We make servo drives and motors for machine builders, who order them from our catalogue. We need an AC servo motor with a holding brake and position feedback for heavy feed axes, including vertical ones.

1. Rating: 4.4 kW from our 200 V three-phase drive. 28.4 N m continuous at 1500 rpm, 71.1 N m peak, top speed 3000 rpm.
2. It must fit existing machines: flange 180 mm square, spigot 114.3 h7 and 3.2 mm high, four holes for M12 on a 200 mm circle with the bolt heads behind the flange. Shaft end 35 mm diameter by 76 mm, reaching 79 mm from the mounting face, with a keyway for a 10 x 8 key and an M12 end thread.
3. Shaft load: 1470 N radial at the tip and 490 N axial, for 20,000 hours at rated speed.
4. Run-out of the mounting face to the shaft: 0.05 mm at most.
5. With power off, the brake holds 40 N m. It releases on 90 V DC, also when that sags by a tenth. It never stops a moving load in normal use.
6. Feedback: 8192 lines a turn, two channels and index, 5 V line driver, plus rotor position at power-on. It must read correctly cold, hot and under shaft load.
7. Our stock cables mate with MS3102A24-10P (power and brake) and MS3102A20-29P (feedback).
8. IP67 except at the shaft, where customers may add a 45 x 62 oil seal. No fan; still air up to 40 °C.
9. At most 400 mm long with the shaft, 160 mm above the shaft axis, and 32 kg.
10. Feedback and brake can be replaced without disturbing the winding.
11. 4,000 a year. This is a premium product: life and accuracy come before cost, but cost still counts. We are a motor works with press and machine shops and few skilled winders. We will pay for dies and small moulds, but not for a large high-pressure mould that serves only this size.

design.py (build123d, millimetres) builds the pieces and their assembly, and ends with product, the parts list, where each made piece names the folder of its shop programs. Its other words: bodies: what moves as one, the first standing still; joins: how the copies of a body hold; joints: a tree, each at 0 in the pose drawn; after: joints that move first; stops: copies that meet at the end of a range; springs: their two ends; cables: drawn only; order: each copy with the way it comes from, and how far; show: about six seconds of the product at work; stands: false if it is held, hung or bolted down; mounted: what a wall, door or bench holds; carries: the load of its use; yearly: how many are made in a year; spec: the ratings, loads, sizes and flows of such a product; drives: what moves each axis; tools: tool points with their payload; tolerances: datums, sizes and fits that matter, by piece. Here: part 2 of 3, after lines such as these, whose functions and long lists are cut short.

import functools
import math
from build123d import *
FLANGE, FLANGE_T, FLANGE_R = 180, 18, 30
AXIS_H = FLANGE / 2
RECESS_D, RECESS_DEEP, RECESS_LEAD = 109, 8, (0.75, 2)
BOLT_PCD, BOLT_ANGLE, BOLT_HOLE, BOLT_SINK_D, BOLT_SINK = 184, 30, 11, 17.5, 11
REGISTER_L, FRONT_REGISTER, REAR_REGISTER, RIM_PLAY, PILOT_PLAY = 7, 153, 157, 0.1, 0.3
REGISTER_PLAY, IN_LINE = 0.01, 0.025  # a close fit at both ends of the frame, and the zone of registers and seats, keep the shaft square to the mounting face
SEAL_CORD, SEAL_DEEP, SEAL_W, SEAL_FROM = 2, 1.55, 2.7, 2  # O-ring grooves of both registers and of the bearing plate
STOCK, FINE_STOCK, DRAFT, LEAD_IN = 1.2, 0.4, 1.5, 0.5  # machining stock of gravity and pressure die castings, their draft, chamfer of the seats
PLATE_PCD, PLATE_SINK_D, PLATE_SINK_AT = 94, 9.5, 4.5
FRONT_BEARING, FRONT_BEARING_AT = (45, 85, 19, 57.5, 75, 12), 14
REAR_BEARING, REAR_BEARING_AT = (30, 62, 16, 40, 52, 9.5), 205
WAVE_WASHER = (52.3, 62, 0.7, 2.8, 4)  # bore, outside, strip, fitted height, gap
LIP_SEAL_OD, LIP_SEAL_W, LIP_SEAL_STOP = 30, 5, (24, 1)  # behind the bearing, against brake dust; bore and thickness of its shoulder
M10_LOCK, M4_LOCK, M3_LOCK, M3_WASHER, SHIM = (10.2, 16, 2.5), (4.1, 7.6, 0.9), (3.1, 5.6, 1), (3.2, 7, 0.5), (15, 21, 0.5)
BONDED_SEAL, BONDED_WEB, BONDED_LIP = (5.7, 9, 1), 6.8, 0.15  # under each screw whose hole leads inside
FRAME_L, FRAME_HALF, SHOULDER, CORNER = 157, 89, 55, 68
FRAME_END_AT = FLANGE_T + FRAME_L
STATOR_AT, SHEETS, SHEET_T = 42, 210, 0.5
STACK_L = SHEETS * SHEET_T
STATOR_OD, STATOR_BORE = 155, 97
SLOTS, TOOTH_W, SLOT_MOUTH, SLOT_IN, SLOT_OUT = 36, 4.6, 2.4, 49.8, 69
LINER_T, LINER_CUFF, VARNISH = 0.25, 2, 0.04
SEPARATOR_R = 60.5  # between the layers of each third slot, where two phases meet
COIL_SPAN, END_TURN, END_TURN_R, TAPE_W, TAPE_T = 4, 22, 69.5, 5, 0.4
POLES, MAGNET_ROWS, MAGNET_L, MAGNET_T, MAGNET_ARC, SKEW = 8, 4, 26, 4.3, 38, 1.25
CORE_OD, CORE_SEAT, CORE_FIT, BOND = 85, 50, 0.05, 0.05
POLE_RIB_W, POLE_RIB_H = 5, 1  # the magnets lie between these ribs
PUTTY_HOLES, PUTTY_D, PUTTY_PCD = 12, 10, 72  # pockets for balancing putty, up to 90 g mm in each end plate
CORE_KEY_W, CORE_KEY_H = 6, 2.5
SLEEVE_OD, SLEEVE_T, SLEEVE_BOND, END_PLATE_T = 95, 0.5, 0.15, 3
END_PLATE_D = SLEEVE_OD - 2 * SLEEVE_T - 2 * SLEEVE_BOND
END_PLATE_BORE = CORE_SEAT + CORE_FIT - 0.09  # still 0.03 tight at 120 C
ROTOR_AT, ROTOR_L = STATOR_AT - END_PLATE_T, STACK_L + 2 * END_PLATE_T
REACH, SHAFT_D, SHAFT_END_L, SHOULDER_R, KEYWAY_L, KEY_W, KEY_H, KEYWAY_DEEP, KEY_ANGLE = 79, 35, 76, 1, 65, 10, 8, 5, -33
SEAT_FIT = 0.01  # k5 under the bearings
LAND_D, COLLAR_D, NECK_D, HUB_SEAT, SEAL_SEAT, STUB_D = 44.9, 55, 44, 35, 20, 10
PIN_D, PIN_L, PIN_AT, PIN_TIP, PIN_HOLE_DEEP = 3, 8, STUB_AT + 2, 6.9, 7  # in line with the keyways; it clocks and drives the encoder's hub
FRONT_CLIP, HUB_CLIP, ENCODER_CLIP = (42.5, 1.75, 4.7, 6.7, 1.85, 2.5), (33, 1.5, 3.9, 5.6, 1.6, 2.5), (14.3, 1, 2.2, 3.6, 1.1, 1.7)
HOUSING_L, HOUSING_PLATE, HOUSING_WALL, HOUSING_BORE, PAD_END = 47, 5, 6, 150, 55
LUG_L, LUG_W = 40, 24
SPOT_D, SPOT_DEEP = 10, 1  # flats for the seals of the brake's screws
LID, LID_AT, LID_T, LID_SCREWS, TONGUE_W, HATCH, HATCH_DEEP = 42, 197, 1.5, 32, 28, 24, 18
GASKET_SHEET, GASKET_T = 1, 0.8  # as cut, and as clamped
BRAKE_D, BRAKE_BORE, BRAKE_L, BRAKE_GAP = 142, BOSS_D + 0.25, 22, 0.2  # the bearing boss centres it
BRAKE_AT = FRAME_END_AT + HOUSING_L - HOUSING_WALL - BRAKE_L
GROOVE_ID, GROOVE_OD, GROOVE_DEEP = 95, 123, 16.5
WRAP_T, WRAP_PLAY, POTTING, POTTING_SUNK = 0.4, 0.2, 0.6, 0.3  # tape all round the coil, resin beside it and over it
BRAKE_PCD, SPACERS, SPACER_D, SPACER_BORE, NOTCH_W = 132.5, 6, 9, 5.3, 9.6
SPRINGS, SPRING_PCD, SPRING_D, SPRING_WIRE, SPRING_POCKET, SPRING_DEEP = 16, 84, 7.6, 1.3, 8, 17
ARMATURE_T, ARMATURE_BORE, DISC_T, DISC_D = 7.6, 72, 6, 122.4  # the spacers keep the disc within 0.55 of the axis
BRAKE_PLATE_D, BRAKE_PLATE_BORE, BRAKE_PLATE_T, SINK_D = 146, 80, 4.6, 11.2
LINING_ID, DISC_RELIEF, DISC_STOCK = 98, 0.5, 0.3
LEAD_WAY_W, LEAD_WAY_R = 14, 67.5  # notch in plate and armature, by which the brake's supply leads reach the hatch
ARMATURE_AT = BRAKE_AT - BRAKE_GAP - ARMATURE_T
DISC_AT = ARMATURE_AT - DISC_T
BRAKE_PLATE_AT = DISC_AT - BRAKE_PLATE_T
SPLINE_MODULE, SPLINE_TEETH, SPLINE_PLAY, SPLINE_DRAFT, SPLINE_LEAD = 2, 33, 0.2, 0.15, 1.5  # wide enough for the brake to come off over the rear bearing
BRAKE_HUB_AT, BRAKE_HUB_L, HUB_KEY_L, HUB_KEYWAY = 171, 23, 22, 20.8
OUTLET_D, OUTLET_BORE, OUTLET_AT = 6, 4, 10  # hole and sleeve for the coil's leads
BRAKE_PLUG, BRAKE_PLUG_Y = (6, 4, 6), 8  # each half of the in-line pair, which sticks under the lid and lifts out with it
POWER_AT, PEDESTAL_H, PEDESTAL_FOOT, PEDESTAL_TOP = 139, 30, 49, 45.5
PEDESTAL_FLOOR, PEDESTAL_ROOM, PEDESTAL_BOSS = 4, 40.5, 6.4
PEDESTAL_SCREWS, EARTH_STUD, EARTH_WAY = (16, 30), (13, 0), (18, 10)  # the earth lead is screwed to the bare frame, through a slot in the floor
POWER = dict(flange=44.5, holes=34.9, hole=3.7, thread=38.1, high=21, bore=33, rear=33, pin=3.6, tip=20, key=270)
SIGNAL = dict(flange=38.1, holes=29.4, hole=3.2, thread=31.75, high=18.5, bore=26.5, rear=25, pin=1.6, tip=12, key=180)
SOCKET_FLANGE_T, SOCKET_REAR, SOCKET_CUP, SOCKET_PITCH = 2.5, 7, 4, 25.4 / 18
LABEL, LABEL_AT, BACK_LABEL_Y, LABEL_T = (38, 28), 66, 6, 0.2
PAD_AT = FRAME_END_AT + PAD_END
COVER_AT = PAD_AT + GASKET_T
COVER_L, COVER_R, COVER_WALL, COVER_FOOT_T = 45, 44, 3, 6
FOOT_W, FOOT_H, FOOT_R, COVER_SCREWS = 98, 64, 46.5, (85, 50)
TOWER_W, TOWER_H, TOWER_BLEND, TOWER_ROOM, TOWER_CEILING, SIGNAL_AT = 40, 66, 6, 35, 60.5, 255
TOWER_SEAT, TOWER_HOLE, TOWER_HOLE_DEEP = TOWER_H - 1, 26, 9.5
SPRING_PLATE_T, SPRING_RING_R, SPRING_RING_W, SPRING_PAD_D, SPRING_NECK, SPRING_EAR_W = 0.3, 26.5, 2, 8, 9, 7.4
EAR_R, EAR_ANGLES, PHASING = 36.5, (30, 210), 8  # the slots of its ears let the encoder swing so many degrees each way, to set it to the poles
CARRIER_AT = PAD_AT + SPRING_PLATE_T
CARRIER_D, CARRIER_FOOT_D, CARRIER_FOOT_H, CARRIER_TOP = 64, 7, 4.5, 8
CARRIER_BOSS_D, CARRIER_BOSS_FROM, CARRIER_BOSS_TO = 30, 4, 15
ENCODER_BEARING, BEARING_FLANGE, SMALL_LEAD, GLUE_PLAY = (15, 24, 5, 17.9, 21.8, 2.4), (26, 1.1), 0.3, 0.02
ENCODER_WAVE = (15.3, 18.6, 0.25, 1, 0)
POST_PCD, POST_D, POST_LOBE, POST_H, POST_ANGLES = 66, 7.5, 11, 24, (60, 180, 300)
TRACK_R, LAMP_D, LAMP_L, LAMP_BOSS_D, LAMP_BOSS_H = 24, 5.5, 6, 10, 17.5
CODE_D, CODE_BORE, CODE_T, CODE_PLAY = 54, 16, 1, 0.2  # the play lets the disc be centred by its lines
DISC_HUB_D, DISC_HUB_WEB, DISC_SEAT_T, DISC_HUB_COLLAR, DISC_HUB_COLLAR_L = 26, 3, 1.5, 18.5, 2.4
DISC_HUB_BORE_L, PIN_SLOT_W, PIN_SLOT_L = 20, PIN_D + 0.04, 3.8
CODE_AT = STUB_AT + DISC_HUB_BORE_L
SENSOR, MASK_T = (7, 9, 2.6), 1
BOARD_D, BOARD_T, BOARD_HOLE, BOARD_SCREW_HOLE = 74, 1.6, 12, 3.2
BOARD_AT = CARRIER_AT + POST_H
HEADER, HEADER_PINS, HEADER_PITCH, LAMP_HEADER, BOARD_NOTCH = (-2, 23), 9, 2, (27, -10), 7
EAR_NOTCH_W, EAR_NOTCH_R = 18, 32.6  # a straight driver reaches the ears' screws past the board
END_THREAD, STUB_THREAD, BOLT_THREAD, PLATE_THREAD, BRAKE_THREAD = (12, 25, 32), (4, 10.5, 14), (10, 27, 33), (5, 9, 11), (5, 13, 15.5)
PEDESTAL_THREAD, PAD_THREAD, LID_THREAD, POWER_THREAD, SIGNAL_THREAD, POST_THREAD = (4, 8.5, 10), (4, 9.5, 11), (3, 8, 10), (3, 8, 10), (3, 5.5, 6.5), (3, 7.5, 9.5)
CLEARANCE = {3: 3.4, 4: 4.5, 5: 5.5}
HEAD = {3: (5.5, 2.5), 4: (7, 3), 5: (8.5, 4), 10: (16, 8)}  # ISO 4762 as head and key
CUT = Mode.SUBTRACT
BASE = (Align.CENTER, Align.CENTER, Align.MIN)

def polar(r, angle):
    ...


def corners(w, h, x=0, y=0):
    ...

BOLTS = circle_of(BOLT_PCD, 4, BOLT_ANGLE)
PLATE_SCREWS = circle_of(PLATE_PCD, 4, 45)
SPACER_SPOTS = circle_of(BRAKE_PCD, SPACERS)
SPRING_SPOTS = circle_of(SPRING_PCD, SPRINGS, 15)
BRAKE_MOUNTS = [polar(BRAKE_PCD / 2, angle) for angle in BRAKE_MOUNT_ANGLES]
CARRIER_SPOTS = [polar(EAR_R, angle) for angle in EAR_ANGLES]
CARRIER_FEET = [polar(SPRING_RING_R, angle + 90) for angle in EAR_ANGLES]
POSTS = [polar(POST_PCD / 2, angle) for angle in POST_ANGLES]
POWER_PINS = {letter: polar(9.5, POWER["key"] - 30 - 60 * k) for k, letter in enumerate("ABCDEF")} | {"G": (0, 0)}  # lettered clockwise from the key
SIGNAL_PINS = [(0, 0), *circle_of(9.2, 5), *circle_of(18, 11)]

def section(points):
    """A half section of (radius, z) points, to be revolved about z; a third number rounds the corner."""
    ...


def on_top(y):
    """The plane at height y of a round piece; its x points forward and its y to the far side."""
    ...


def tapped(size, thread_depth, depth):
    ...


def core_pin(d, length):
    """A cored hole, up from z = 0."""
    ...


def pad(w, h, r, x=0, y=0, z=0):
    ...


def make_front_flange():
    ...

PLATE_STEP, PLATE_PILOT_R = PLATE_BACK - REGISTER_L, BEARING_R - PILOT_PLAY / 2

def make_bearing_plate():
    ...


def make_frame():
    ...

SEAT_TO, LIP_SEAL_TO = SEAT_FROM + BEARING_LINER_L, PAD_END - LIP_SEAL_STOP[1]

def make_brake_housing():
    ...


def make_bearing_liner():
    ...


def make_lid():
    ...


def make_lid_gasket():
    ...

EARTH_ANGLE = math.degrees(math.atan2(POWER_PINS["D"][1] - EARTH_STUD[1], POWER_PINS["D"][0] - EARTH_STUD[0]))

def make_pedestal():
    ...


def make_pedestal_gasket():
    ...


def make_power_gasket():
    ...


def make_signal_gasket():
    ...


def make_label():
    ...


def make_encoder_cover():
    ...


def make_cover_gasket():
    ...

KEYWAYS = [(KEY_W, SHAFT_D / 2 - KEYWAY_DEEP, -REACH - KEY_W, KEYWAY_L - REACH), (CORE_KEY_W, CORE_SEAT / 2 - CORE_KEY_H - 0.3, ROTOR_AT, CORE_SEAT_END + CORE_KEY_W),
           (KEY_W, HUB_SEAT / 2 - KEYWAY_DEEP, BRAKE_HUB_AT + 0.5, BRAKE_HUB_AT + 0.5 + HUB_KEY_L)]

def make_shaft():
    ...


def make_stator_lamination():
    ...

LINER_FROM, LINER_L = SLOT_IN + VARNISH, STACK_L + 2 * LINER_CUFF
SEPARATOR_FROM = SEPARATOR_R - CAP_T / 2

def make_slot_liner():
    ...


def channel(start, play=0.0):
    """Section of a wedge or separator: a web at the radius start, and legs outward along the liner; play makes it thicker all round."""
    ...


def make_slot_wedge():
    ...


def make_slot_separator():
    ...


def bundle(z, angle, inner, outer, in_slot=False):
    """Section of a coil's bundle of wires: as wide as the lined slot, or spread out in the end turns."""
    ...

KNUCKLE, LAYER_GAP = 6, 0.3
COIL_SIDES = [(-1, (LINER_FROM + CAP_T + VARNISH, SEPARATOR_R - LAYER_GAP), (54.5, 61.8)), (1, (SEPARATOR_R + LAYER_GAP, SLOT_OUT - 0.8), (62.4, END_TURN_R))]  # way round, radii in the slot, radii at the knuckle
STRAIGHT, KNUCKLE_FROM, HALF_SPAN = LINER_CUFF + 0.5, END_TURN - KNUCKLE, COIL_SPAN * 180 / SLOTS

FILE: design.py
def end_turn(way, in_slot, flared):
    """Stations of a coil's side on its way to the knuckle, as distance from the stack, angle, inner and outer radius."""
    return [(STRAIGHT + share * (KNUCKLE_FROM - STRAIGHT), way * HALF_SPAN * (1 - turned), *[a + share * (b - a) for a, b in zip(in_slot, flared)])
            for share, turned in ((0.2, 0.1), (0.4, 0.33), (0.6, 0.58), (0.8, 0.82), (1, 1))]


def make_coil():
    """A diamond coil of 16 turns: one side lies at the mouth of its slot, the other at the bottom of the fourth slot on."""
    with BuildPart() as coil:
        for (way, in_slot, flared), cap in zip(COIL_SIDES, (LINER_FROM, SEPARATOR_FROM)):
            rows = [(STRAIGHT, way * HALF_SPAN, *in_slot, True), *end_turn(way, in_slot, flared)]
            loft([bundle(-out, *row) for out, *row in rows[::-1]] + [bundle(STACK_L + out, *row) for out, *row in rows], ruled=True)
            extrude(channel(cap, VARNISH).moved(Location((0, 0, -LINER_CUFF - VARNISH), way * HALF_SPAN)), amount=LINER_L + 2 * VARNISH, mode=CUT)
        for end, way in ((0, -1), (STACK_L, 1)):
            loft([bundle(end + way * (KNUCKLE_FROM + KNUCKLE * share), 0, COIL_SIDES[0][2][0] + less, END_TURN_R - less) for share, less in ((0, 0), (0.45, 0.3), (0.8, 2), (1, 4.5))], ruled=True)
    return coil.part


def paper_leaf(z, angle, inner, outer):
    """Section of a leaf of phase paper, which lies aslant between two coils."""
    with BuildSketch(Plane.XY.offset(z).rotated((0, 0, angle))) as leaf:
        with Locations(((inner + outer) / 2, 0)):
            Rectangle(outer - inner, 2 * LINER_T)
    return leaf.sketch


@functools.cache
def make_rear_phase_paper():
    """A band between the two layers of the end turns, and a leaf wherever the coils of one phase lie beside those of another."""
    parting = [(SEPARATOR_R, STRAIGHT), (COIL_SIDES[0][2][1] + LAYER_GAP, KNUCKLE_FROM - LAYER_GAP)]
    with BuildPart() as leaf:
        for way, in_slot, flared in COIL_SIDES:
            loft([paper_leaf(z, angle, inner - LAYER_GAP * (way > 0), outer + LAYER_GAP * (way < 0)) for z, angle, inner, outer in end_turn(way, in_slot, flared)], ruled=True)
        extrude(paper_leaf(KNUCKLE_FROM, 0, COIL_SIDES[0][2][0], END_TURN_R), amount=KNUCKLE - 1.5)
    with BuildPart() as paper:
        revolve(section([(r - LINER_T / 2, z) for r, z in parting] + [(r + LINER_T / 2, z) for r, z in parting[::-1]]), Axis.Z)
        with Locations(*[Rot(0, 0, 360 * (k + 0.5) / SLOTS) for k in range(SLOTS) if k % 3 != 2]):
            add(leaf.part)
    return paper.part


def make_front_phase_paper():
    return mirror(make_rear_phase_paper(), Plane.XY)


def make_end_turn_tape():
    with BuildPart() as tape:
        revolve(section([(END_TURN_R + 0.03, 0), (END_TURN_R + TAPE_T, 0), (END_TURN_R + TAPE_T, TAPE_W), (END_TURN_R + 0.03, TAPE_W)]), Axis.Z)
    return tape.part


# ---------------------------------------------------------------- rotor
def ring(bore, d, length):
    with BuildPart() as tube:
        with BuildSketch():
            Circle(d / 2)
            Circle(bore / 2, mode=CUT)
        extrude(amount=length)
    return tube.part


def make_rotor_lamination():
    with BuildPart() as sheet:
        with BuildSketch():
            Circle(CORE_OD / 2)
            with PolarLocations(CORE_OD / 2, POLES, SKEW + 180 / POLES):
                RectangleRounded(2 * POLE_RIB_H, POLE_RIB_W, 0.4)
            Circle(CORE_SEAT / 2, mode=CUT)
            with Locations((CORE_SEAT / 2, 0)):
                RectangleRounded(2 * CORE_KEY_H, CORE_KEY_W - 0.06, 0.4)  # tongue for the shaft's keyway
        extrude(amount=SHEET_T)
    return sheet.part


def make_magnet():
    inner = CORE_OD / 2 + 0.02
    with BuildPart() as magnet:
        revolve(section([(inner, 0), (inner + MAGNET_T, 0), (inner + MAGNET_T, MAGNET_L), (inner, MAGNET_L)]), Axis.Z, MAGNET_ARC)
    return magnet.part


def make_rotor_end_plate():
    with BuildPart() as plate:
        add(ring(END_PLATE_BORE, END_PLATE_D, END_PLATE_T))
        chamfer(plate.faces().sort_by(Axis.Z)[-1].outer_wire().edges(), LEAD_IN)  # lead-in for the sleeve
        with PolarLocations(PUTTY_PCD / 2, PUTTY_HOLES):
            Hole(PUTTY_D / 2)
    return plate.part


def make_rotor_sleeve():
    return ring(SLEEVE_OD - 2 * SLEEVE_T, SLEEVE_OD, ROTOR_L)


# ---------------------------------------------------------------- brake
def outlet(d):
    """The way of the coil's leads, from the groove to the rim."""
    with BuildPart() as way:
        with BuildSketch(on_top(BRAKE_D / 2)):
            with Locations((-OUTLET_AT, 0)):
                Circle(d / 2)
        extrude(amount=(GROOVE_OD - BRAKE_D) / 2 - 1)
    return way.part


def make_brake_body():
    with BuildPart() as body:
        revolve(section([(BRAKE_BORE / 2, 0), (GROOVE_ID / 2, 0), (GROOVE_ID / 2, GROOVE_DEEP), (GROOVE_OD / 2, GROOVE_DEEP), (GROOVE_OD / 2, 0), (BRAKE_D / 2, 0), (BRAKE_D / 2, BRAKE_L - LEAD_IN),
                         (BRAKE_D / 2 - LEAD_IN, BRAKE_L), (BRAKE_BORE / 2 + 2 * LEAD_IN, BRAKE_L), (BRAKE_BORE / 2, BRAKE_L - 2 * LEAD_IN)]), Axis.Z)
        with Locations(*SPRING_SPOTS):
            Cylinder(SPRING_POCKET / 2, SPRING_DEEP, align=BASE, mode=CUT)
        with Locations(*[Location((x, y, 0), (180, 0, 0)) for x, y in SPACER_SPOTS], *[Pos(x, y, BRAKE_L) for x, y in BRAKE_MOUNTS]):
            add(tapped(*BRAKE_THREAD), mode=CUT)
        add(outlet(OUTLET_D), mode=CUT)
    return body.part


def wound(less=0.0):
    """The taped coil as it lies on the floor of the groove, smaller all round by less."""
    inner, outer, front, back = GROOVE_ID / 2 + WRAP_PLAY + less, GROOVE_OD / 2 - WRAP_PLAY - less, POTTING_SUNK + POTTING + less, GROOVE_DEEP - less
    return section([(inner, front), (outer, front), (outer, back), (inner, back)])


def make_brake_coil():
    with BuildPart() as coil:
        revolve(wound(WRAP_T), Axis.Z)
    return coil.part


def make_coil_wrap():
    with BuildPart() as wrap:
        revolve(wound(), Axis.Z)
        revolve(wound(WRAP_T), Axis.Z, mode=CUT)
        add(outlet(OUTLET_BORE), mode=CUT)
    return wrap.part


def make_potting():
    with BuildPart() as resin:
        with Locations((0, 0, POTTING_SUNK)):
            add(ring(GROOVE_ID, GROOVE_OD, GROOVE_DEEP - POTTING_SUNK))
        revolve(wound(), Axis.Z, mode=CUT)
        add(outlet(OUTLET_D), mode=CUT)
    return resin.part


def make_brake_spring():
    return ring(SPRING_D - 2 * SPRING_WIRE, SPRING_D, SPRING_DEEP + BRAKE_GAP)


def make_brake_spacer():
    return ring(SPACER_BORE, SPACER_D, BRAKE_AT - DISC_AT)


def lead_way():
    return pad(LEAD_WAY_W, 2 * LEAD_WAY_W, 2, 0, LEAD_WAY_R + LEAD_WAY_W)


def make_armature():
    with BuildPart() as armature:
        with BuildSketch():
            Circle(BRAKE_D / 2)
            Circle(ARMATURE_BORE / 2, mode=CUT)
            with PolarLocations(BRAKE_PCD / 2 + NOTCH_W / 2, SPACERS):
                SlotOverall(2 * NOTCH_W, NOTCH_W, mode=CUT)  # the spacers guide it and take its torque
            add(lead_way(), mode=CUT)
        extrude(amount=ARMATURE_T)
    return armature.part


def brake_plate_outline():
    with BuildSketch() as outline:
        Circle(BRAKE_PLATE_D / 2)
        Circle(BRAKE_PLATE_BORE / 2, mode=CUT)
        add(lead_way(), mode=CUT)
    return outline.sketch


def make_brake_plate():
    with BuildPart() as plate:
        extrude(brake_plate_outline(), amount=BRAKE_PLATE_T)
        with Locations(*[Location((x, y, 0), (180, 0, 0)) for x, y in SPACER_SPOTS]):
            CounterSinkHole(CLEARANCE[5] / 2, SINK_D / 2, counter_sink_angle=90)
    return plate.part


def spline_outline(play=0.0):
    """Involute spline, 20 degrees; play widens it to the shape of the mating bore."""
    pitch, pressure = SPLINE_MODULE * SPLINE_TEETH / 2, math.radians(20)
    base, root, tip = pitch * math.cos(pressure), pitch - 1.25 * SPLINE_MODULE, pitch + SPLINE_MODULE + 2 * play
    involute = lambda angle: math.tan(angle) - angle
    half = lambda r: math.degrees((math.pi * SPLINE_MODULE / 4 + play / 2) / pitch + involute(pressure) - involute(math.acos(min(base / r, 1))))
    low = base + 3 * play
    with BuildSketch() as tooth:
        with BuildLine():
            for way in (1, -1):
                ThreePointArc(*[polar(r, way * half(r)) for r in (low, (low + tip) / 2, tip)])
            ThreePointArc(polar(tip, half(tip)), (tip, 0), polar(tip, -half(tip)))
            Polyline(polar(low, half(low)), polar(root - 1, half(low)), polar(root - 1, -half(low)), polar(low, -half(low)))
        make_face()
    with BuildSketch() as spline:
        Circle(low + 0.05 if play else root)
        with PolarLocations(0, SPLINE_TEETH):
            add(tooth.sketch)
    return spline.sketch


HUB_TIP = SPLINE_MODULE * (SPLINE_TEETH + 2)


def make_brake_hub():
    with BuildPart() as hub:
        with BuildSketch():
            add(spline_outline())
            Circle(HUB_SEAT / 2, mode=CUT)
            Rectangle(HUB_KEYWAY, KEY_W, align=(Align.MIN, Align.CENTER), mode=CUT)
        extrude(amount=BRAKE_HUB_L)
        Cone(HUB_SEAT / 2 + LEAD_IN, HUB_SEAT / 2 - LEAD_IN, 2 * LEAD_IN, align=BASE, mode=CUT)
        revolve(section([(HUB_TIP / 2 - SPLINE_LEAD, BRAKE_HUB_L), (HUB_TIP / 2 + 1, BRAKE_HUB_L - SPLINE_LEAD - 1), (HUB_TIP / 2 + 1, BRAKE_HUB_L)]), Axis.Z, mode=CUT)  # lead-in for the disc
    return hub.part


def friction_disc_moulding():
    web = [(0, DISC_RELIEF), (LINING_ID / 2 - 2 * DISC_RELIEF, DISC_RELIEF), (LINING_ID / 2 + 2 * DISC_STOCK, -DISC_STOCK), (DISC_D / 2, -DISC_STOCK)]
    with BuildPart() as disc:
        revolve(section(web + [(r - 0.2 * (r == DISC_D / 2), DISC_T - z) for r, z in web[::-1]]), Axis.Z)
        loft([spline_outline(SPLINE_PLAY + SPLINE_DRAFT), spline_outline(SPLINE_PLAY).moved(Pos(0, 0, DISC_T))], ruled=True, mode=CUT)
        Cone(HUB_TIP / 2 - 1, HUB_TIP / 2 - 4, 3, align=BASE, mode=CUT)  # lead-in for the bearing and the hub
    return disc.part


def make_friction_disc():
    with BuildPart() as disc:
        add(friction_disc_moulding())
        Cylinder(DISC_D, DISC_T, align=BASE, mode=Mode.INTERSECT)  # both linings are faced, since their thickness sets the gap
    return disc.part


# ---------------------------------------------------------------- encoder
def make_spring_plate():
    """A gimbal: its ring bends between the ears and the carrier's feet, but is stiff in its own plane."""
    with BuildPart() as plate:
        with BuildSketch() as blank:
            Circle(SPRING_RING_R + SPRING_RING_W / 2)
            for angle in EAR_ANGLES:
                Rectangle(EAR_R, SPRING_NECK, rotation=angle, align=(Align.MIN, Align.CENTER))
                SlotArc(Edge.make_circle(EAR_R, start_angle=angle - PHASING, end_angle=angle + PHASING), SPRING_EAR_W)
            Circle(SPRING_RING_R - SPRING_RING_W / 2, mode=CUT)
            with Locations(*CARRIER_FEET):
                Circle(SPRING_PAD_D / 2)
            fillet(blank.vertices().filter_by(lambda v: Vector(v).length < SPRING_RING_R + SPRING_RING_W), 2)
            with Locations(*CARRIER_FEET):
                Circle(CLEARANCE[3] / 2, mode=CUT)
            for angle in EAR_ANGLES:
                SlotArc(Edge.make_circle(EAR_R, start_angle=angle - PHASING, end_angle=angle + PHASING), CLEARANCE[3], mode=CUT)
        extrude(amount=SPRING_PLATE_T)
    return plate.part


CARRIER_BORE, LAMP_HOLE_DEEP, LAMP_SLOT = ENCODER_BEARING[1] + GLUE_PLAY, 6.5, 3


@functools.cache
def encoder_carrier_casting():
    stock, boss, bore = FINE_STOCK, CARRIER_BOSS_D / 2, CARRIER_BORE / 2 - FINE_STOCK
    with BuildSketch(Plane.XY.offset(CARRIER_FOOT_H)) as base:
        Circle(CARRIER_D / 2)
        with Locations(*POSTS):
            Circle(POST_LOBE / 2)
        fillet(base.vertices().filter_by(lambda v: abs(math.hypot(v.X, v.Y) - CARRIER_D / 2) < 0.01 and v.X < CARRIER_D / 2 - 1), 2)
    with BuildPart() as casting:
        extrude(base.sketch, amount=CARRIER_TOP - CARRIER_FOOT_H, taper=2)
        revolve(section([(0, CARRIER_BOSS_FROM - stock), (boss, CARRIER_BOSS_FROM - stock), (boss + 0.3, CARRIER_FOOT_H), (boss + 1, CARRIER_FOOT_H), (boss + 1, CARRIER_TOP), (boss + 0.3, CARRIER_TOP, 0.6), (boss, CARRIER_BOSS_TO + stock), (0, CARRIER_BOSS_TO + stock)]), Axis.Z)
        with Locations(*[(x, y, -stock) for x, y in CARRIER_FEET]):
            Cone(CARRIER_FOOT_D / 2, CARRIER_FOOT_D / 2 + 0.2, CARRIER_FOOT_H + stock, align=BASE)
        with Locations(*[(x, y, CARRIER_TOP) for x, y in POSTS]):
            Cone(POST_D / 2 + 0.5, POST_D / 2, POST_H + stock - CARRIER_TOP, align=BASE)
        with Locations((TRACK_R, 0, CARRIER_TOP)):
            Cone(LAMP_BOSS_D / 2 + 0.4, LAMP_BOSS_D / 2, LAMP_BOSS_H - CARRIER_TOP, align=BASE)
        with Locations(Location((TRACK_R, 0, LAMP_BOSS_H), (180, 0, 0))):
            add(core_pin(LAMP_D - 2 * stock, LAMP_BOSS_H - CARRIER_TOP + 1), mode=CUT)
        Cone(bore - 0.4, bore, CARRIER_BOSS_TO + stock, align=BASE, mode=CUT)
    return casting.part


def make_encoder_carrier():
    r, rim, front, back = CARRIER_BORE / 2, CARRIER_BOSS_D / 2 + 1, CARRIER_BOSS_FROM, CARRIER_BOSS_TO
    with BuildPart() as carrier:
        add(encoder_carrier_casting())
        split(bisect_by=Plane.XY, keep=Keep.TOP)
        split(bisect_by=Plane.XY.offset(POST_H), keep=Keep.BOTTOM)
        revolve(section([(0, 0), (rim, 0), (rim, front), (r + SMALL_LEAD, front), (r, front + SMALL_LEAD), (r, back - SMALL_LEAD), (r + SMALL_LEAD, back), (rim, back), (rim, POST_H), (0, POST_H)]), Axis.Z, mode=CUT)
        with Locations(*[(x, y, POST_H) for x, y in POSTS]):
            add(tapped(*POST_THREAD), mode=CUT)
        with Locations(*CARRIER_FEET):
            Cylinder(3 / 2, CARRIER_TOP, align=BASE, mode=CUT)  # M3, through
        with Locations((TRACK_R, 0, LAMP_BOSS_H - LAMP_HOLE_DEEP)):
            Cylinder(LAMP_D / 2 + BOND, LAMP_HOLE_DEEP, align=BASE, mode=CUT)
            Box(LAMP_BOSS_D, LAMP_SLOT, LAMP_HOLE_DEEP, align=(Align.MIN, Align.CENTER, Align.MIN), mode=CUT)  # way for the lamp's leads
    return carrier.part


# The disc hub's z = 0 is the floor of its bore, which is level with the seat of the disc; its nose butts on the shaft's shoulder.
ENCODER_BEARINGS_AT = (CARRIER_AT + CARRIER_BOSS_FROM - BEARING_FLANGE[1], CARRIER_AT + CARRIER_BOSS_TO + BEARING_FLANGE[1])  # their outer faces
ENCODER_CLIP_AT = ENCODER_BEARINGS_AT[0] - ENCODER_WAVE[3]
HUB_BARREL_R, HUB_PILOT_R = (ENCODER_BEARING[0] - GLUE_PLAY) / 2, (CODE_BORE - CODE_PLAY) / 2
HUB_OUTSIDE = [(HUB_BARREL_R - SMALL_LEAD, -DISC_HUB_BORE_L), (HUB_BARREL_R, SMALL_LEAD - DISC_HUB_BORE_L), (HUB_BARREL_R, -DISC_HUB_COLLAR_L), (DISC_HUB_COLLAR / 2, -DISC_HUB_COLLAR_L),
               (DISC_HUB_COLLAR / 2, -DISC_SEAT_T), (DISC_HUB_D / 2, -DISC_SEAT_T), (DISC_HUB_D / 2, 0)]
HUB_PILOT = [(HUB_PILOT_R, 0), (HUB_PILOT_R, DISC_HUB_WEB - LEAD_IN), (HUB_PILOT_R - LEAD_IN, DISC_HUB_WEB)]
HUB_INSIDE = [(STUB_D / 2 + LEAD_IN, -DISC_HUB_BORE_L), (STUB_D / 2, LEAD_IN - DISC_HUB_BORE_L), (STUB_D / 2, 0), (CLEARANCE[4] / 2, 0), (CLEARANCE[4] / 2, DISC_HUB_WEB)]
ENCODER_GROOVE = (ENCODER_CLIP[0], ENCODER_CLIP_AT - ENCODER_CLIP[4] - CODE_AT, ENCODER_CLIP_AT - CODE_AT)


def make_disc_hub():
    d, start, end = ENCODER_GROOVE
    with BuildPart() as hub:
        revolve(section(HUB_OUTSIDE + HUB_PILOT + HUB_INSIDE[::-1]), Axis.Z)
        revolve(section([(d / 2, start), (d, start), (d, end), (d / 2, end)]), Axis.Z, mode=CUT)
        with Locations((0, 0, -DISC_HUB_BORE_L)):
            Box(STUB_D, PIN_SLOT_W, PIN_SLOT_L, align=(Align.MIN, Align.CENTER, Align.MIN), mode=CUT)  # for the shaft's pin
    return hub.part


def make_encoder_board():
    with BuildPart() as board:
        with BuildSketch():
            Circle(BOARD_D / 2)
            Circle(BOARD_HOLE / 2, mode=CUT)
            with Locations((BOARD_D / 2, 0)):
                Circle(BOARD_NOTCH / 2, mode=CUT)  # way for the lamp's leads
            with PolarLocations(EAR_NOTCH_R + EAR_NOTCH_W / 2, len(EAR_ANGLES), EAR_ANGLES[0]):
                RectangleRounded(EAR_NOTCH_W, EAR_NOTCH_W, BOARD_NOTCH / 2, mode=CUT)
            with Locations(*POSTS):
                Circle(BOARD_SCREW_HOLE / 2, mode=CUT)
        extrude(amount=BOARD_T)
    return board.part

# ---------------------------------------------------------------- bought parts
def socket_screw(size, length):
    """ISO 4762."""
    head, key = HEAD[size]
    tip = min(0.12 * size, 0.6)
    with BuildPart() as screw:
        revolve(section([(0, -length), (size / 2 - tip, -length), (size / 2, tip - length), (size / 2, 0), (head / 2, 0), (head / 2, 0.9 * size), (head / 2 - 0.09 * size, size), (0, size)]), Axis.Z)
        with BuildSketch(Plane.XY.offset(size)):
            RegularPolygon(key / 2, 6, major_radius=False)
        extrude(amount=-0.55 * size, mode=CUT)
    return screw.part


def pan_screw(length):
    """ISO 7045, M3."""
    with BuildPart() as screw:
        revolve(section([(0, -length), (1.15, -length), (1.5, 0.35 - length), (1.5, 0), (2.8, 0), (2.8, 2.4), (0, 2.4)]), Axis.Z)
        fillet(screw.edges().sort_by(Axis.Z)[-1], 1.3)
        with Locations((0, 0, 2.4)):
            Box(3, 0.7, 3, mode=CUT)
            Box(0.7, 3, 3, mode=CUT)
    return screw.part


def countersunk_screw(length):
    """ISO 10642, M5."""
    with BuildPart() as screw:
        revolve(section([(0, -length), (2, -length), (2.5, 0.5 - length), (2.5, -3.1), (5.6, 0), (0, 0)]), Axis.Z)
        with BuildSketch():
            RegularPolygon(1.5, 6, major_radius=False)
        extrude(amount=-2.2, mode=CUT)
    return screw.part


def button_screw(length):
    """ISO 7380, M3."""
    with BuildPart() as screw:
        revolve(section([(0, -length), (1.15, -length), (1.5, 0.35 - length), (1.5, 0), (2.85, 0), (2.85, 0.3), (2.3, 1.1, 2), (1.2, 1.65), (0, 1.65)]), Axis.Z)
        with BuildSketch(Plane.XY.offset(1.65)):
            RegularPolygon(1, 6, major_radius=False)
        extrude(amount=-1.1, mode=CUT)
    return screw.part


def make_stub_pin():
    """ISO 2338."""
    with BuildPart() as pin:
        Cylinder(PIN_D / 2, PIN_L, align=BASE)
        chamfer(pin.edges().filter_by(GeomType.CIRCLE), SMALL_LEAD)
    return pin.part


def spring_washer(bore, d, t):
    """A split lock washer, pressed flat."""
    with BuildPart() as washer:
        revolve(section([(bore / 2, 0), (d / 2, 0), (d / 2, t), (bore / 2, t)]), Axis.Z)
        with Locations(Location((d / 2, 0, t / 2), (30, 0, 0))):
            Box(d / 2, 0.4, 4 * t, mode=CUT)
    return washer.part


def bonded_lip():
    """The rubber of a bonded seal, as it stands before the screw flattens it."""
    r, web, t = BONDED_SEAL[0] / 2, BONDED_WEB / 2, BONDED_SEAL[2]
    half = [(r, 0.3 * t), (r + 0.25 * (web - r), -BONDED_LIP), (r + 0.5 * (web - r), -BONDED_LIP), (web, 0)]
    with BuildPart() as lip:
        revolve(section(half + [(x, t - z) for x, z in half[::-1]]), Axis.Z)
    return lip.part


def o_ring(bore, cord):
    with BuildPart() as ring:
        Torus((bore + cord) / 2, cord / 2)
    return ring.part


def socket_shell(size):
    """Box receptacle: square flange on z = 0, coupling thread above it, key in the bore."""
    r, top = size["thread"] / 2, SOCKET_FLANGE_T + size["high"]
    crests = [top - 2 - SOCKET_PITCH * k for k in range(int((size["high"] - 5) / SOCKET_PITCH))]
    thread = [point for z in crests[::-1] for point in ((r - 0.7, z - SOCKET_PITCH / 2), (r, z - 0.1), (r, z + 0.1))]
    with BuildPart() as shell:
        extrude(pad(size["flange"], size["flange"], 3), amount=SOCKET_FLANGE_T)
        revolve(section([(0, -SOCKET_REAR), (size["rear"] / 2, -SOCKET_REAR), (size["rear"] / 2, 0), (r - 0.7, SOCKET_FLANGE_T), *thread, (r - 1.2, top), (0, top)]), Axis.Z)
        revolve(section([(0, -SOCKET_REAR), (size["rear"] / 2 - 1.5, -SOCKET_REAR), (size["rear"] / 2 - 1.5, 5), (size["bore"] / 2, 5), (size["bore"] / 2, top - 0.6), (size["bore"] / 2 + 0.6, top), (0, top)]), Axis.Z, mode=CUT)
        with Locations((*polar(size["bore"] / 2, size["key"]), 5)):
            Box(2.4, 2.4, size["high"] - 4, align=BASE)
        with Locations(*corners(size["holes"], size["holes"])):
            Hole(size["hole"] / 2)
    return shell.part


def socket_insert(size, pins):
    with BuildPart() as insert:
        with BuildSketch(Plane.XY.offset(-SOCKET_REAR)):
            Circle(size["rear"] / 2 - 1.5)
            with Locations(*pins):
                Circle(size["pin"] / 2, mode=CUT)
        extrude(amount=SOCKET_REAR + 5)
    return insert.part


def socket_pin(size):
    """A contact, with its solder cup below the insert."""
    r, cup = size["pin"] / 2, -SOCKET_REAR - SOCKET_CUP
    with BuildPart() as pin:
        revolve(section([(0, cup), (1.3 * r, cup), (1.3 * r, -SOCKET_REAR), (r, -SOCKET_REAR), (r, size["tip"]), (0, size["tip"])]), Axis.Z)
        fillet(pin.edges().filter_by(GeomType.CIRCLE).sort_by(Axis.Z)[-1], 0.9 * r)
    return pin.part


def inner_ring(bearing):
    bore, d, width, land, _, ball = bearing
    with BuildPart() as race:
        add(ring(bore, land, width))
        chamfer(race.edges().filter_by(GeomType.CIRCLE).group_by(SortBy.RADIUS)[0], min(0.8, width / 16))
        with Locations((0, 0, width / 2)):
            Torus((bore + d) / 4, ball / 2 + 0.03, mode=CUT)  # raceway
    return race.part


def outer_ring(bearing, flange=None):
    """With its balls, cage and both seals."""
    bore, d, width, land, outer_land, ball = bearing
    edge = min(0.8, width / 16)
    half = [(land / 2 + 0.05, edge), (outer_land / 2, edge), (outer_land / 2, 0), (d / 2 - edge, 0), (d / 2, edge)]
    with BuildPart() as race:
        revolve(section(half + [(r, width - z) for r, z in half[::-1]]), Axis.Z)
        if flange:
            add(ring(outer_land, *flange))
        with Locations((0, 0, width / 2)):
            Torus((bore + d) / 4, ball / 2)
    return race.part


def circlip(size):
    """DIN 471, sprung into its groove."""
    groove, t, back, lug, _, hole = size
    with BuildPart() as clip:
        with BuildSketch():
            with Locations((0, 0.2 * back)):
                Circle(groove / 2 + 0.8 * back)
            Rectangle(6 * hole, groove / 2 + lug, align=(Align.CENTER, Align.MAX))
            Circle(groove / 2 + lug, mode=Mode.INTERSECT)
            Circle(groove / 2, mode=CUT)
            Rectangle(2 * hole, groove, align=(Align.CENTER, Align.MAX), mode=CUT)
            with Locations(*[(way * 2 * hole, -math.sqrt((groove + lug) ** 2 / 4 - 4 * hole**2)) for way in (1, -1)]):
                Circle(hole / 2, mode=CUT)
        extrude(amount=t)
    return clip.part


def wave_washer(bore, outside, t, height, gap):
    wave = (height - t) / 2
    rims = [Edge.make_spline([(*polar(d / 2, angle), wave + wave * math.cos(math.radians(3 * angle))) for angle in range(0, 360, 10)], periodic=True) for d in (bore, outside)]
    with BuildPart() as washer:
        extrude(Face.make_surface_from_curves(*rims), amount=t, dir=(0, 0, 1))
        if gap:
            Box(outside, gap, 4 * height, rotation=(0, 0, 30), align=(Align.MIN, Align.CENTER, Align.CENTER), mode=CUT)
    return washer.part


def make_hub_key():
    with BuildPart() as key:
        with BuildSketch():
            SlotOverall(HUB_KEY_L, KEY_W)
        extrude(amount=KEY_H)
        chamfer(key.faces().sort_by(Axis.Z)[0].edges() + key.faces().sort_by(Axis.Z)[-1].edges(), 0.5)
    return key.part


def make_lip_seal():
    r, h, w = SEAL_SEAT / 2, (LIP_SEAL_OD - SEAL_SEAT) / 2, LIP_SEAL_W
    case = [(0.93, 0), (1, 0.1), (1, 0.9), (0.93, 1), (0.76, 1), (0.72, 0.95), (0.72, 0.28)]
    lip = [(0.3, 0.28), (0.25, 0.42), (0.4, 0.62), (0.36, 0.88), (0.3, 0.95), (0.23, 0.95), (0, 0.72), (0.2, 0.28), (0.22, 0)]
    with BuildPart() as seal:
        revolve(section([(r + a * h, b * w) for a, b in case] + [(r + a * w, b * w) for a, b in lip]), Axis.Z)
    return seal.part


def make_lamp():
    with BuildPart() as lamp:
        Cylinder(LAMP_D / 2, LAMP_L, align=BASE)
        fillet(lamp.edges().sort_by(Axis.Z)[-1], 1.8)
    return lamp.part


def block(w, h, t):
    with BuildPart() as part:
        Box(w, h, t, align=BASE)
    return part.part


def header(pins):
    """Side-entry socket of 2 mm pitch, open toward +y, with a slot for the plug's key."""
    with BuildPart() as socket:
        Box(HEADER_PITCH * pins + 2, 7.5, 4.8, align=(Align.CENTER, Align.MIN, Align.MIN))
        with Locations((0, 2.5, 0.6)):
            add(header_plug(pins, 0.1), mode=CUT)
    return socket.part


def header_plug(pins, play=0.0):
    with BuildPart() as plug:
        Box(HEADER_PITCH * pins + 0.6 + play, 7, 3.4 + play, align=(Align.CENTER, Align.MIN, Align.MIN))
        Box(1.5 + play, 7, 4.4, align=(Align.CENTER, Align.MIN, Align.MIN))
    return plug.part


def make_brake_socket():
    """In-line, open toward +x; its top is z = 0."""
    length, w, h = BRAKE_PLUG
    with BuildPart() as socket:
        Box(length, w, h, align=(Align.MAX, Align.CENTER, Align.MAX))
        with Locations((0, 0, -h / 2)):
            Box(length + 2, w - 1.2, h - 1.2, mode=CUT)
    return socket.part


def make_brake_plug():
    length, w, h = BRAKE_PLUG
    with BuildPart() as plug:
        with Locations((0, 0, -h / 2)):
            Box(length, w, h - 0.6, align=(Align.MIN, Align.CENTER, Align.CENTER))
            Box(length + 2, w - 1.25, h - 1.25)
    return plug.part


TERMINAL_T, TERMINAL_BARREL = 1, Plane((6, 0, 2), z_dir=(polar(1, 50)[0], 0, polar(1, 50)[1]))


def make_earth_terminal():
    """Its barrel is bent up toward the receptacle."""
    with BuildPart() as terminal:
        with BuildSketch():
            Circle(4)
            Rectangle(8, 4.4, align=(Align.MIN, Align.CENTER))
            Circle(2.15, mode=CUT)
        extrude(amount=TERMINAL_T)
        with BuildSketch(TERMINAL_BARREL):
            Circle(2.7)
        extrude(amount=6)
    return terminal.part


# ---------------------------------------------------------------- places
def at(depth, spot=(0, 0), angle=0):
    """On the motor's axis, or at a spot beside it, with z rearward."""
    return Location(Plane((-depth, 0, AXIS_H), x_dir=(0, -1, 0), z_dir=(-1, 0, 0))) * Pos(*spot) * Rot(0, 0, angle)


def forward(depth, spot=(0, 0), angle=0):
    return at(depth, spot, angle) * Rot(180, 0, 0)


def above(depth, height, spot=(0, 0)):
    """Upright, at a height over the axis."""
    return Pos(spot[0] - depth, spot[1], AXIS_H + height)


PEDESTAL_Z = FRAME_HALF + GASKET_T
POWER_Z = PEDESTAL_Z + PEDESTAL_H + GASKET_T
SIGNAL_Z = TOWER_SEAT + GASKET_T
EARTH_PLACE = above(POWER_AT, FRAME_HALF, EARTH_STUD) * Rot(0, 0, EARTH_ANGLE)
PEDESTAL_SEATS = [above(POWER_AT, PEDESTAL_Z + PEDESTAL_FLOOR, spot) for spot in corners(*PEDESTAL_SCREWS)]
PLATE_SEATS = [forward(PLATE_SINK_AT, spot) for spot in PLATE_SCREWS]
BRAKE_SEATS = [at(FRAME_END_AT + HOUSING_L - SPOT_DEEP, spot) for spot in BRAKE_MOUNTS]
BOARD_TOP = BOARD_AT + BOARD_T
HEADER_PLACE, LAMP_HEADER_PLACE = at(BOARD_TOP, HEADER), at(BOARD_TOP, LAMP_HEADER)
SEALS_AT = (FLANGE_T + SEAL_FROM + SEAL_W / 2, FRAME_END_AT - SEAL_FROM - SEAL_W / 2, PLATE_STEP + SEAL_FROM + SEAL_W / 2)
SLOT_ANGLES = [360 * k / SLOTS for k in range(SLOTS)]
ROTOR_SHEET_PLACES = [at(STATOR_AT + k * SHEET_T, angle=KEY_ANGLE) * (Location() if k < SHEETS / 2 else Location((0, 0, SHEET_T), (180, 0, 0))) for k in range(SHEETS)]
MAGNET_PLACES = [at(STATOR_AT + (row + 0.5) * STACK_L / MAGNET_ROWS - MAGNET_L / 2, angle=KEY_ANGLE + (SKEW if row < MAGNET_ROWS / 2 else -SKEW) - MAGNET_ARC / 2 + 360 * pole / POLES)
                 for row in range(MAGNET_ROWS) for pole in range(POLES)]
ENCODER_BEARING_PLACES = [at(ENCODER_BEARINGS_AT[0]), forward(ENCODER_BEARINGS_AT[1])]
LID_SEATS = [above(LID_AT, PEDESTAL_Z + LID_T, spot) for spot in corners(LID_SCREWS, LID_SCREWS)]
POWER_SEATS = [above(POWER_AT, POWER_Z + SOCKET_FLANGE_T, spot) for spot in corners(POWER["holes"], POWER["holes"])]
BRAKE_PLUG_PLACE, OUTLET_FOOT = above(LID_AT, PEDESTAL_Z, (0, BRAKE_PLUG_Y)), GROOVE_OD / 2 - WRAP_PLAY
MIXED_SLOTS = range(1, SLOTS, 3)
SQUEEZED = Pos(0, 0, (GASKET_T - GASKET_SHEET) / 2)

if __name__ == "__main__":
    stator_sheet, rotor_sheet, liner, wedge, coil, tape = make_stator_lamination(), make_rotor_lamination(), make_slot_liner(), make_slot_wedge(), make_coil(), make_end_turn_tape()
    magnet, end_plate, spring, spacer, film = make_magnet(), make_rotor_end_plate(), make_brake_spring(), make_brake_spacer(), make_label()
    power_pin, signal_pin, separator = socket_pin(POWER), socket_pin(SIGNAL), make_slot_separator()
    washer, small_washer, seal_ring, seal_lip = spring_washer(*M10_LOCK), spring_washer(*M4_LOCK), ring(BONDED_WEB, *BONDED_SEAL[1:]), bonded_lip()
    m10x30, m10x65, m5x12, m5x16, m4x12, m4x8, m3x8, m3x10 = (socket_screw(*size) for size in ((10, 30), (10, 65), (5, 12), (5, 16), (4, 12), (4, 8), (3, 8), (3, 10)))
    pan, sunk, button, tiny_washer, flat_washer = pan_screw(8), countersunk_screw(30), button_screw(6), spring_washer(*M3_LOCK), ring(*M3_WASHER)
    encoder_outer, encoder_inner = outer_ring(ENCODER_BEARING, BEARING_FLANGE), inner_ring(ENCODER_BEARING)
    assembly = Compound(children=[
        at(FLANGE_T) * make_frame(),  # Frame-1
        at(0) * make_front_flange(),  # Front flange-1
        at(SEALS_AT[0]) * o_ring(FRONT_REGISTER - 2 * SEAL_DEEP, SEAL_CORD),  # Front O-ring-1
        *[forward(BOLT_SINK, spot) * m10x30 for spot in BOLTS],  # Flange bolt
        at(FRONT_BEARING_AT) * outer_ring(FRONT_BEARING),  # Front bearing outer-1
        at(FRONT_BEARING_AT) * inner_ring(FRONT_BEARING),  # Front bearing inner-1
        at(FRONT_BEARING_AT - FRONT_CLIP[1]) * circlip(FRONT_CLIP),  # Bearing circlip-1
        at(0) * make_bearing_plate(),  # Bearing plate-1
        at(SEALS_AT[2]) * o_ring(RECESS_D - 2 * SEAL_DEEP, SEAL_CORD),  # Plate O-ring-1
        *[seat * seal_ring for seat in PLATE_SEATS + BRAKE_SEATS],  # Bonded seal ring
        *[seat * seal_lip for seat in PLATE_SEATS + BRAKE_SEATS],  # Bonded seal lip
        *[seat * Pos(0, 0, BONDED_SEAL[2]) * m5x12 for seat in PLATE_SEATS],  # Plate screw
        *[at(STATOR_AT + k * SHEET_T) * stator_sheet for k in range(SHEETS)],  # Stator lamination
        *[at(STATOR_AT - LINER_CUFF, angle=angle) * liner for angle in SLOT_ANGLES],  # Slot liner
        *[at(STATOR_AT, angle=angle) * coil for angle in SLOT_ANGLES],  # Coil
        *[at(STATOR_AT - LINER_CUFF, angle=angle) * wedge for angle in SLOT_ANGLES],  # Slot wedge
        *[at(STATOR_AT - LINER_CUFF, angle=SLOT_ANGLES[k]) * separator for k in MIXED_SLOTS],  # Slot separator
        at(STATOR_AT) * make_front_phase_paper(),  # Front phase paper-1
        at(STATOR_AT + STACK_L) * make_rear_phase_paper(),  # Rear phase paper-1
        *[at(STATOR_AT + z - TAPE_W / 2) * tape for z in (-KNUCKLE_FROM, STACK_L + KNUCKLE_FROM)],  # End turn tape
        at(0, angle=KEY_ANGLE) * make_shaft(),  # Shaft-1
        at(PIN_AT, angle=KEY_ANGLE) * Location((PIN_TIP - PIN_L, 0, 0), (0, 90, 0)) * make_stub_pin(),  # Stub pin-1
        *[at(depth) * end_plate for depth in (ROTOR_AT, STATOR_AT + STACK_L)],  # Rotor end plate
        *[place * rotor_sheet for place in ROTOR_SHEET_PLACES],  # Rotor lamination
        *[place * magnet for place in MAGNET_PLACES],  # Magnet
        at(ROTOR_AT) * make_rotor_sleeve(),  # Rotor sleeve-1
        at(sum(KEYWAYS[2][2:]) / 2, angle=KEY_ANGLE) * Pos(KEYWAYS[2][1], 0, 0) * Rot(0, 90, 0) * make_hub_key(),  # Hub key-1
        at(BRAKE_HUB_AT, angle=KEY_ANGLE) * make_brake_hub(),  # Brake hub-1
        at(BRAKE_HUB_AT + BRAKE_HUB_L) * circlip(HUB_CLIP),  # Hub circlip-1
        at(BRAKE_AT) * make_brake_body(),  # Brake body-1
        at(BRAKE_AT) * make_brake_coil(),  # Brake coil-1
        at(BRAKE_AT) * make_coil_wrap(),  # Coil wrap-1
        at(BRAKE_AT) * make_potting(),  # Potting-1
        above(BRAKE_AT + OUTLET_AT, OUTLET_FOOT) * ring(OUTLET_BORE, OUTLET_D - 2 * BOND, BRAKE_D / 2 + 0.5 - OUTLET_FOOT),  # Lead sleeve-1
        BRAKE_PLUG_PLACE * make_brake_socket(),  # Brake socket-1
        BRAKE_PLUG_PLACE * make_brake_plug(),  # Brake plug-1
        *[at(BRAKE_AT - BRAKE_GAP, spot) * spring for spot in SPRING_SPOTS],  # Brake spring
        *[at(DISC_AT, spot) * spacer for spot in SPACER_SPOTS],  # Brake spacer
        at(ARMATURE_AT) * make_armature(),  # Armature-1
        at(DISC_AT, angle=KEY_ANGLE) * make_friction_disc(),  # Friction disc-1
        at(BRAKE_PLATE_AT) * make_brake_plate(),  # Brake plate-1
        *[forward(BRAKE_PLATE_AT, spot) * sunk for spot in SPACER_SPOTS],  # Brake plate screw
        at(REAR_BEARING_AT) * outer_ring(REAR_BEARING),  # Rear bearing outer-1
        at(REAR_BEARING_AT) * inner_ring(REAR_BEARING),  # Rear bearing inner-1
        at(REAR_BEARING_AT + REAR_BEARING[2]) * wave_washer(*WAVE_WASHER),  # Wave washer-1
        at(REAR_BEARING_AT) * make_bearing_liner(),  # Bearing liner-1
        forward(FRAME_END_AT + LIP_SEAL_TO) * make_lip_seal(),  # Lip seal-1
        at(FRAME_END_AT) * make_brake_housing(),  # Brake housing-1
        at(SEALS_AT[1]) * o_ring(REAR_REGISTER - 2 * SEAL_DEEP, SEAL_CORD),  # Rear O-ring-1
        *[at(FRAME_END_AT + LUG_L, spot) * washer for spot in BOLTS],  # Spring washer
        *[at(FRAME_END_AT + LUG_L + M10_LOCK[2], spot) * m10x65 for spot in BOLTS],  # Housing bolt
        *[seat * Pos(0, 0, BONDED_SEAL[2]) * m5x16 for seat in BRAKE_SEATS],  # Brake screw
        above(LID_AT, FRAME_HALF) * SQUEEZED * make_lid_gasket(),  # Lid gasket-1
        above(LID_AT, PEDESTAL_Z) * make_lid(),  # Lid-1
        *[seat * tiny_washer for seat in LID_SEATS + POWER_SEATS],  # Small lock washer
        *[seat * Pos(0, 0, M3_LOCK[2]) * m3x10 for seat in LID_SEATS],  # Lid screw
        above(POWER_AT, FRAME_HALF) * SQUEEZED * make_pedestal_gasket(),  # Pedestal gasket-1
        above(POWER_AT, PEDESTAL_Z) * make_pedestal(),  # Pedestal-1
        *[seat * small_washer for seat in (*PEDESTAL_SEATS, EARTH_PLACE * Pos(0, 0, TERMINAL_T), at(CODE_AT + DISC_HUB_WEB))],  # Lock washer
        *[seat * Pos(0, 0, M4_LOCK[2]) * m4x12 for seat in PEDESTAL_SEATS],  # Pedestal screw
        EARTH_PLACE * make_earth_terminal(),  # Earth terminal-1
        EARTH_PLACE * Pos(0, 0, TERMINAL_T + M4_LOCK[2]) * m4x8,  # Earth screw-1
        above(POWER_AT, POWER_Z - GASKET_T) * SQUEEZED * make_power_gasket(),  # Power gasket-1
        above(POWER_AT, POWER_Z) * socket_shell(POWER),  # Power receptacle-1
        above(POWER_AT, POWER_Z) * socket_insert(POWER, POWER_PINS.values()),  # Power insert-1
        *[above(POWER_AT, POWER_Z, spot) * power_pin for spot in POWER_PINS.values()],  # Power pin
        *[seat * Pos(0, 0, M3_LOCK[2]) * m3x10 for seat in POWER_SEATS],  # Power screw
        at(CARRIER_AT) * make_encoder_carrier(),  # Encoder carrier-1
        at(PAD_AT) * make_spring_plate(),  # Spring plate-1
        *[forward(PAD_AT, spot) * button for spot in CARRIER_FEET],  # Spring plate screw
        *[place * encoder_outer for place in ENCODER_BEARING_PLACES],  # Encoder bearing outer
        *[place * encoder_inner for place in ENCODER_BEARING_PLACES],  # Encoder bearing inner
        at(ENCODER_CLIP_AT, angle=KEY_ANGLE) * wave_washer(*ENCODER_WAVE),  # Encoder wave washer-1
        at(ENCODER_CLIP_AT - ENCODER_CLIP[1], angle=KEY_ANGLE + 90) * circlip(ENCODER_CLIP),  # Encoder circlip-1
        at(CARRIER_AT + LAMP_BOSS_H - LAMP_HOLE_DEEP, (TRACK_R, 0)) * make_lamp(),  # Encoder lamp-1
        *[at(CARRIER_AT, spot) * flat_washer for spot in CARRIER_SPOTS],  # Carrier washer
        *[at(CARRIER_AT + M3_WASHER[2], spot) * m3x8 for spot in CARRIER_SPOTS],  # Carrier screw
        at(ENCODER_BEARINGS_AT[1]) * ring(*SHIM),  # Disc shim-1
        at(CODE_AT, angle=KEY_ANGLE) * make_disc_hub(),  # Disc hub-1
        at(CODE_AT) * ring(CODE_BORE, CODE_D, CODE_T),  # Code disc-1
        at(CODE_AT + DISC_HUB_WEB + M4_LOCK[2]) * m4x12,  # Disc screw-1
        at(BOARD_AT) * make_encoder_board(),  # Encoder board-1
        forward(BOARD_AT, (TRACK_R, 0)) * block(*SENSOR),  # Photodiode array-1
        forward(BOARD_AT - SENSOR[2], (TRACK_R, 0)) * block(*SENSOR[:2], MASK_T),  # Encoder mask-1
        HEADER_PLACE * header(HEADER_PINS),  # Signal header-1
        HEADER_PLACE * Pos(0, 2.5, 0.6) * header_plug(HEADER_PINS),  # Signal plug-1
        LAMP_HEADER_PLACE * header(2),  # Lamp header-1
        LAMP_HEADER_PLACE * Pos(0, 2.5, 0.6) * header_plug(2),  # Lamp plug-1
        *[at(BOARD_TOP, spot) * pan for spot in POSTS],  # Board screw
        at(PAD_AT) * SQUEEZED * make_cover_gasket(),  # Cover gasket-1
        at(COVER_AT) * make_encoder_cover(),  # Encoder cover-1
        *[at(COVER_AT + COVER_FOOT_T, spot) * socket_screw(4, 14) for spot in corners(*COVER_SCREWS)],  # Cover screw
        above(SIGNAL_AT, SIGNAL_Z - GASKET_T) * SQUEEZED * make_signal_gasket(),  # Signal gasket-1
        above(SIGNAL_AT, SIGNAL_Z) * socket_shell(SIGNAL),  # Signal receptacle-1
        above(SIGNAL_AT, SIGNAL_Z) * socket_insert(SIGNAL, SIGNAL_PINS),  # Signal insert-1
        *[above(SIGNAL_AT, SIGNAL_Z, spot) * signal_pin for spot in SIGNAL_PINS],  # Signal pin
        *[above(SIGNAL_AT, SIGNAL_Z + SOCKET_FLANGE_T, spot) * pan for spot in corners(SIGNAL["holes"], SIGNAL["holes"])],  # Signal screw
        *[place * film for place in (above(LABEL_AT, FRAME_HALF), at(COVER_AT + COVER_L, (0, BACK_LABEL_Y), 90))],  # Label
    ])


# ---------------------------------------------------------------- product
def each(name, count, first=1):
    return [f"{name}-{k}" for k in range(first, first + count)]


def made(name, material, finish, **more):
    return {name: {"folder": name.lower().replace(" ", "_"), "material": material, "finish": finish, **more}}


def bought(name, sold_as, material=None, finish=None, grams=None, **more):
    given = {"material": material, "finish": finish, "grams": grams}
    return {name: {"bought": sold_as, **{word: value for word, value in given.items() if value}, **more}}


def put(copies, way=None, travel=0, **more):
    return {"put": [copies] if isinstance(copies, str) else copies, **({"from": way, "travel": travel} if way else {}), **more}


def stacked(copies):
    return [put(copies[0]), *[put(copy, REAR, 2) for copy in copies[1:]]]


def bonded_seals(first):
    return each("Bonded seal ring", 4, first) + each("Bonded seal lip", 4, first)


def point(place, *xyz):
    return [round(v, 2) for v in (place * Pos(*xyz)).position]


def lead(d, colour, *stations):
    return {"d": d, "finish": f"{colour} plastic", "through": [["stator", list(spot), list(way)] for spot, way in stations]}


def jumper(d, colour, r, z, first, last, out, back):
    """A sleeved wire from the rear knuckle of one coil to that of another; between them it stands out and back."""
    way = 1 if last > first else -1
    start, end = (360 * coil / SLOTS + past for coil, past in ((first, 2 * way), (last, -2 * way)))
    count = max(2, round(abs(end - start) / 7))
    stations = []
    for k in range(count + 1):
        lifted = 0 < k < count
        place = at(STATOR_AT + STACK_L + END_TURN + z + back * lifted, angle=start + (end - start) * k / count)
        stations.append((point(place, r + out * lifted, 0, 0), [round(way * v, 3) for v in place.y_axis.direction]))
    return lead(d, colour, *stations)


def on_skin(d, z):
    return [round(-d / 2, 3), 0, z]


def band(low, high, drawn):
    """The limits of a fit, counted from the size as it is drawn."""
    return [round(low - drawn, 3), round(high - drawn, 3)]


def held(d, z, size, position=IN_LINE):
    return {"at": on_skin(d, z), "size": size, "position": position}


def heading(x, y, z):
    return [round(v, 3) for v in Vector(x, y, z).normalized()]


def phase_lead(colour, pin, y, depth, way, slot):
    """From its cup down through the window, and round the end turns to the coil that leaves the slot."""
    r, bend, end = (END_TURN_R + STATOR_OD / 2) / 2, 11, 360 * slot / SLOTS
    first = math.degrees(math.acos(-(y + way * bend) / (r + bend)))
    turn = (way * (end - first) - 11) % 360
    count = round(turn / 20)
    places = [at(depth, angle=first + way * turn * k / count) for k in range(count + 1)]
    dive = at(max(depth, STATOR_AT + STACK_L + STRAIGHT + 1), angle=end)
    return lead(3.6, colour, (power_cup(pin), DOWN), (spot_at(depth, y, round(polar(r + bend, first)[1], 2)), DOWN),
                *[(point(place, r, 0, 0), heading(*place.y_axis.direction * way)) for place in places],
                (point(dive, SLOT_OUT - 1, 0, 0), heading(*dive.y_axis.direction * way - dive.x_axis.direction * 0.9)))


def coiled(centre, start, end, radii, heights):
    """Stations of a slack lead, on a spiral round an upright axis."""
    count, way, stations = round(abs(end - start) / 45), math.copysign(1, end - start), []
    for k in range(count + 1):
        angle, r, z = (a + (b - a) * k / count for a, b in ((start, end), radii, heights))
        out, rise = ((b - a) / math.radians(abs(end - start)) for a, b in (radii, heights))
        stations.append((point(above(centre, z), *polar(r, angle), 0), heading(*Vector(*polar(way * r, angle + 90), rise) + Vector(polar(out, angle)))))
    return stations


def twin(side, stations):
    """One of the two brake leads that run side by side."""
    return [([x, round(y + 0.7 * side, 2), round(z + 0.7 * side, 2)], way) for (x, y, z), way in stations]


FRONT, REAR, UP, DOWN = [1, 0, 0], [-1, 0, 0], [0, 0, 1], [0, 0, -1]
REGISTER_BAND, REGISTER_LANDS = band(-0.03, 0, -REGISTER_PLAY), (SEAL_FROM / 2, REGISTER_L - 2 * LEAD_IN)
FRONT_JOURNAL, REAR_JOURNAL = ((bearing[0] + SEAT_FIT, depth + bearing[2] / 2) for bearing, depth in ((FRONT_BEARING, FRONT_BEARING_AT), (REAR_BEARING, REAR_BEARING_AT)))
FRONT_SEAT, FRONT_MOUTH = (FRONT_BEARING[1], FRONT_JOURNAL[1]), (FRONT_REGISTER, REGISTER_L / 2)
BLACK, OLIVE, SCREW = "#161618 paint", "#4f4d35 paint", "blackened steel"
BONDED_UNIT, PHASE_PAPER = "bonded seal M5, 5.7 x 9 x 1, nitrile", "aramid insulating paper tape 0.25, class H"
ENCODER_UNIT = "flanged deep groove ball bearing F6802-ZZ, 15 x 24 x 5"
POWER_UNIT, SIGNAL_UNIT = "box receptacle MS3102A24-10P, 7 pins, 46 A, 500 V", "box receptacle MS3102A20-29P, 17 pins, 13 A"
STATOR_SHEETS, ROTOR_SHEETS = each("Stator lamination", SHEETS), each("Rotor lamination", SHEETS)
CUP = -SOCKET_REAR - SOCKET_CUP
power_cup = lambda letter: point(above(POWER_AT, POWER_Z, POWER_PINS[letter]), 0, 0, CUP)
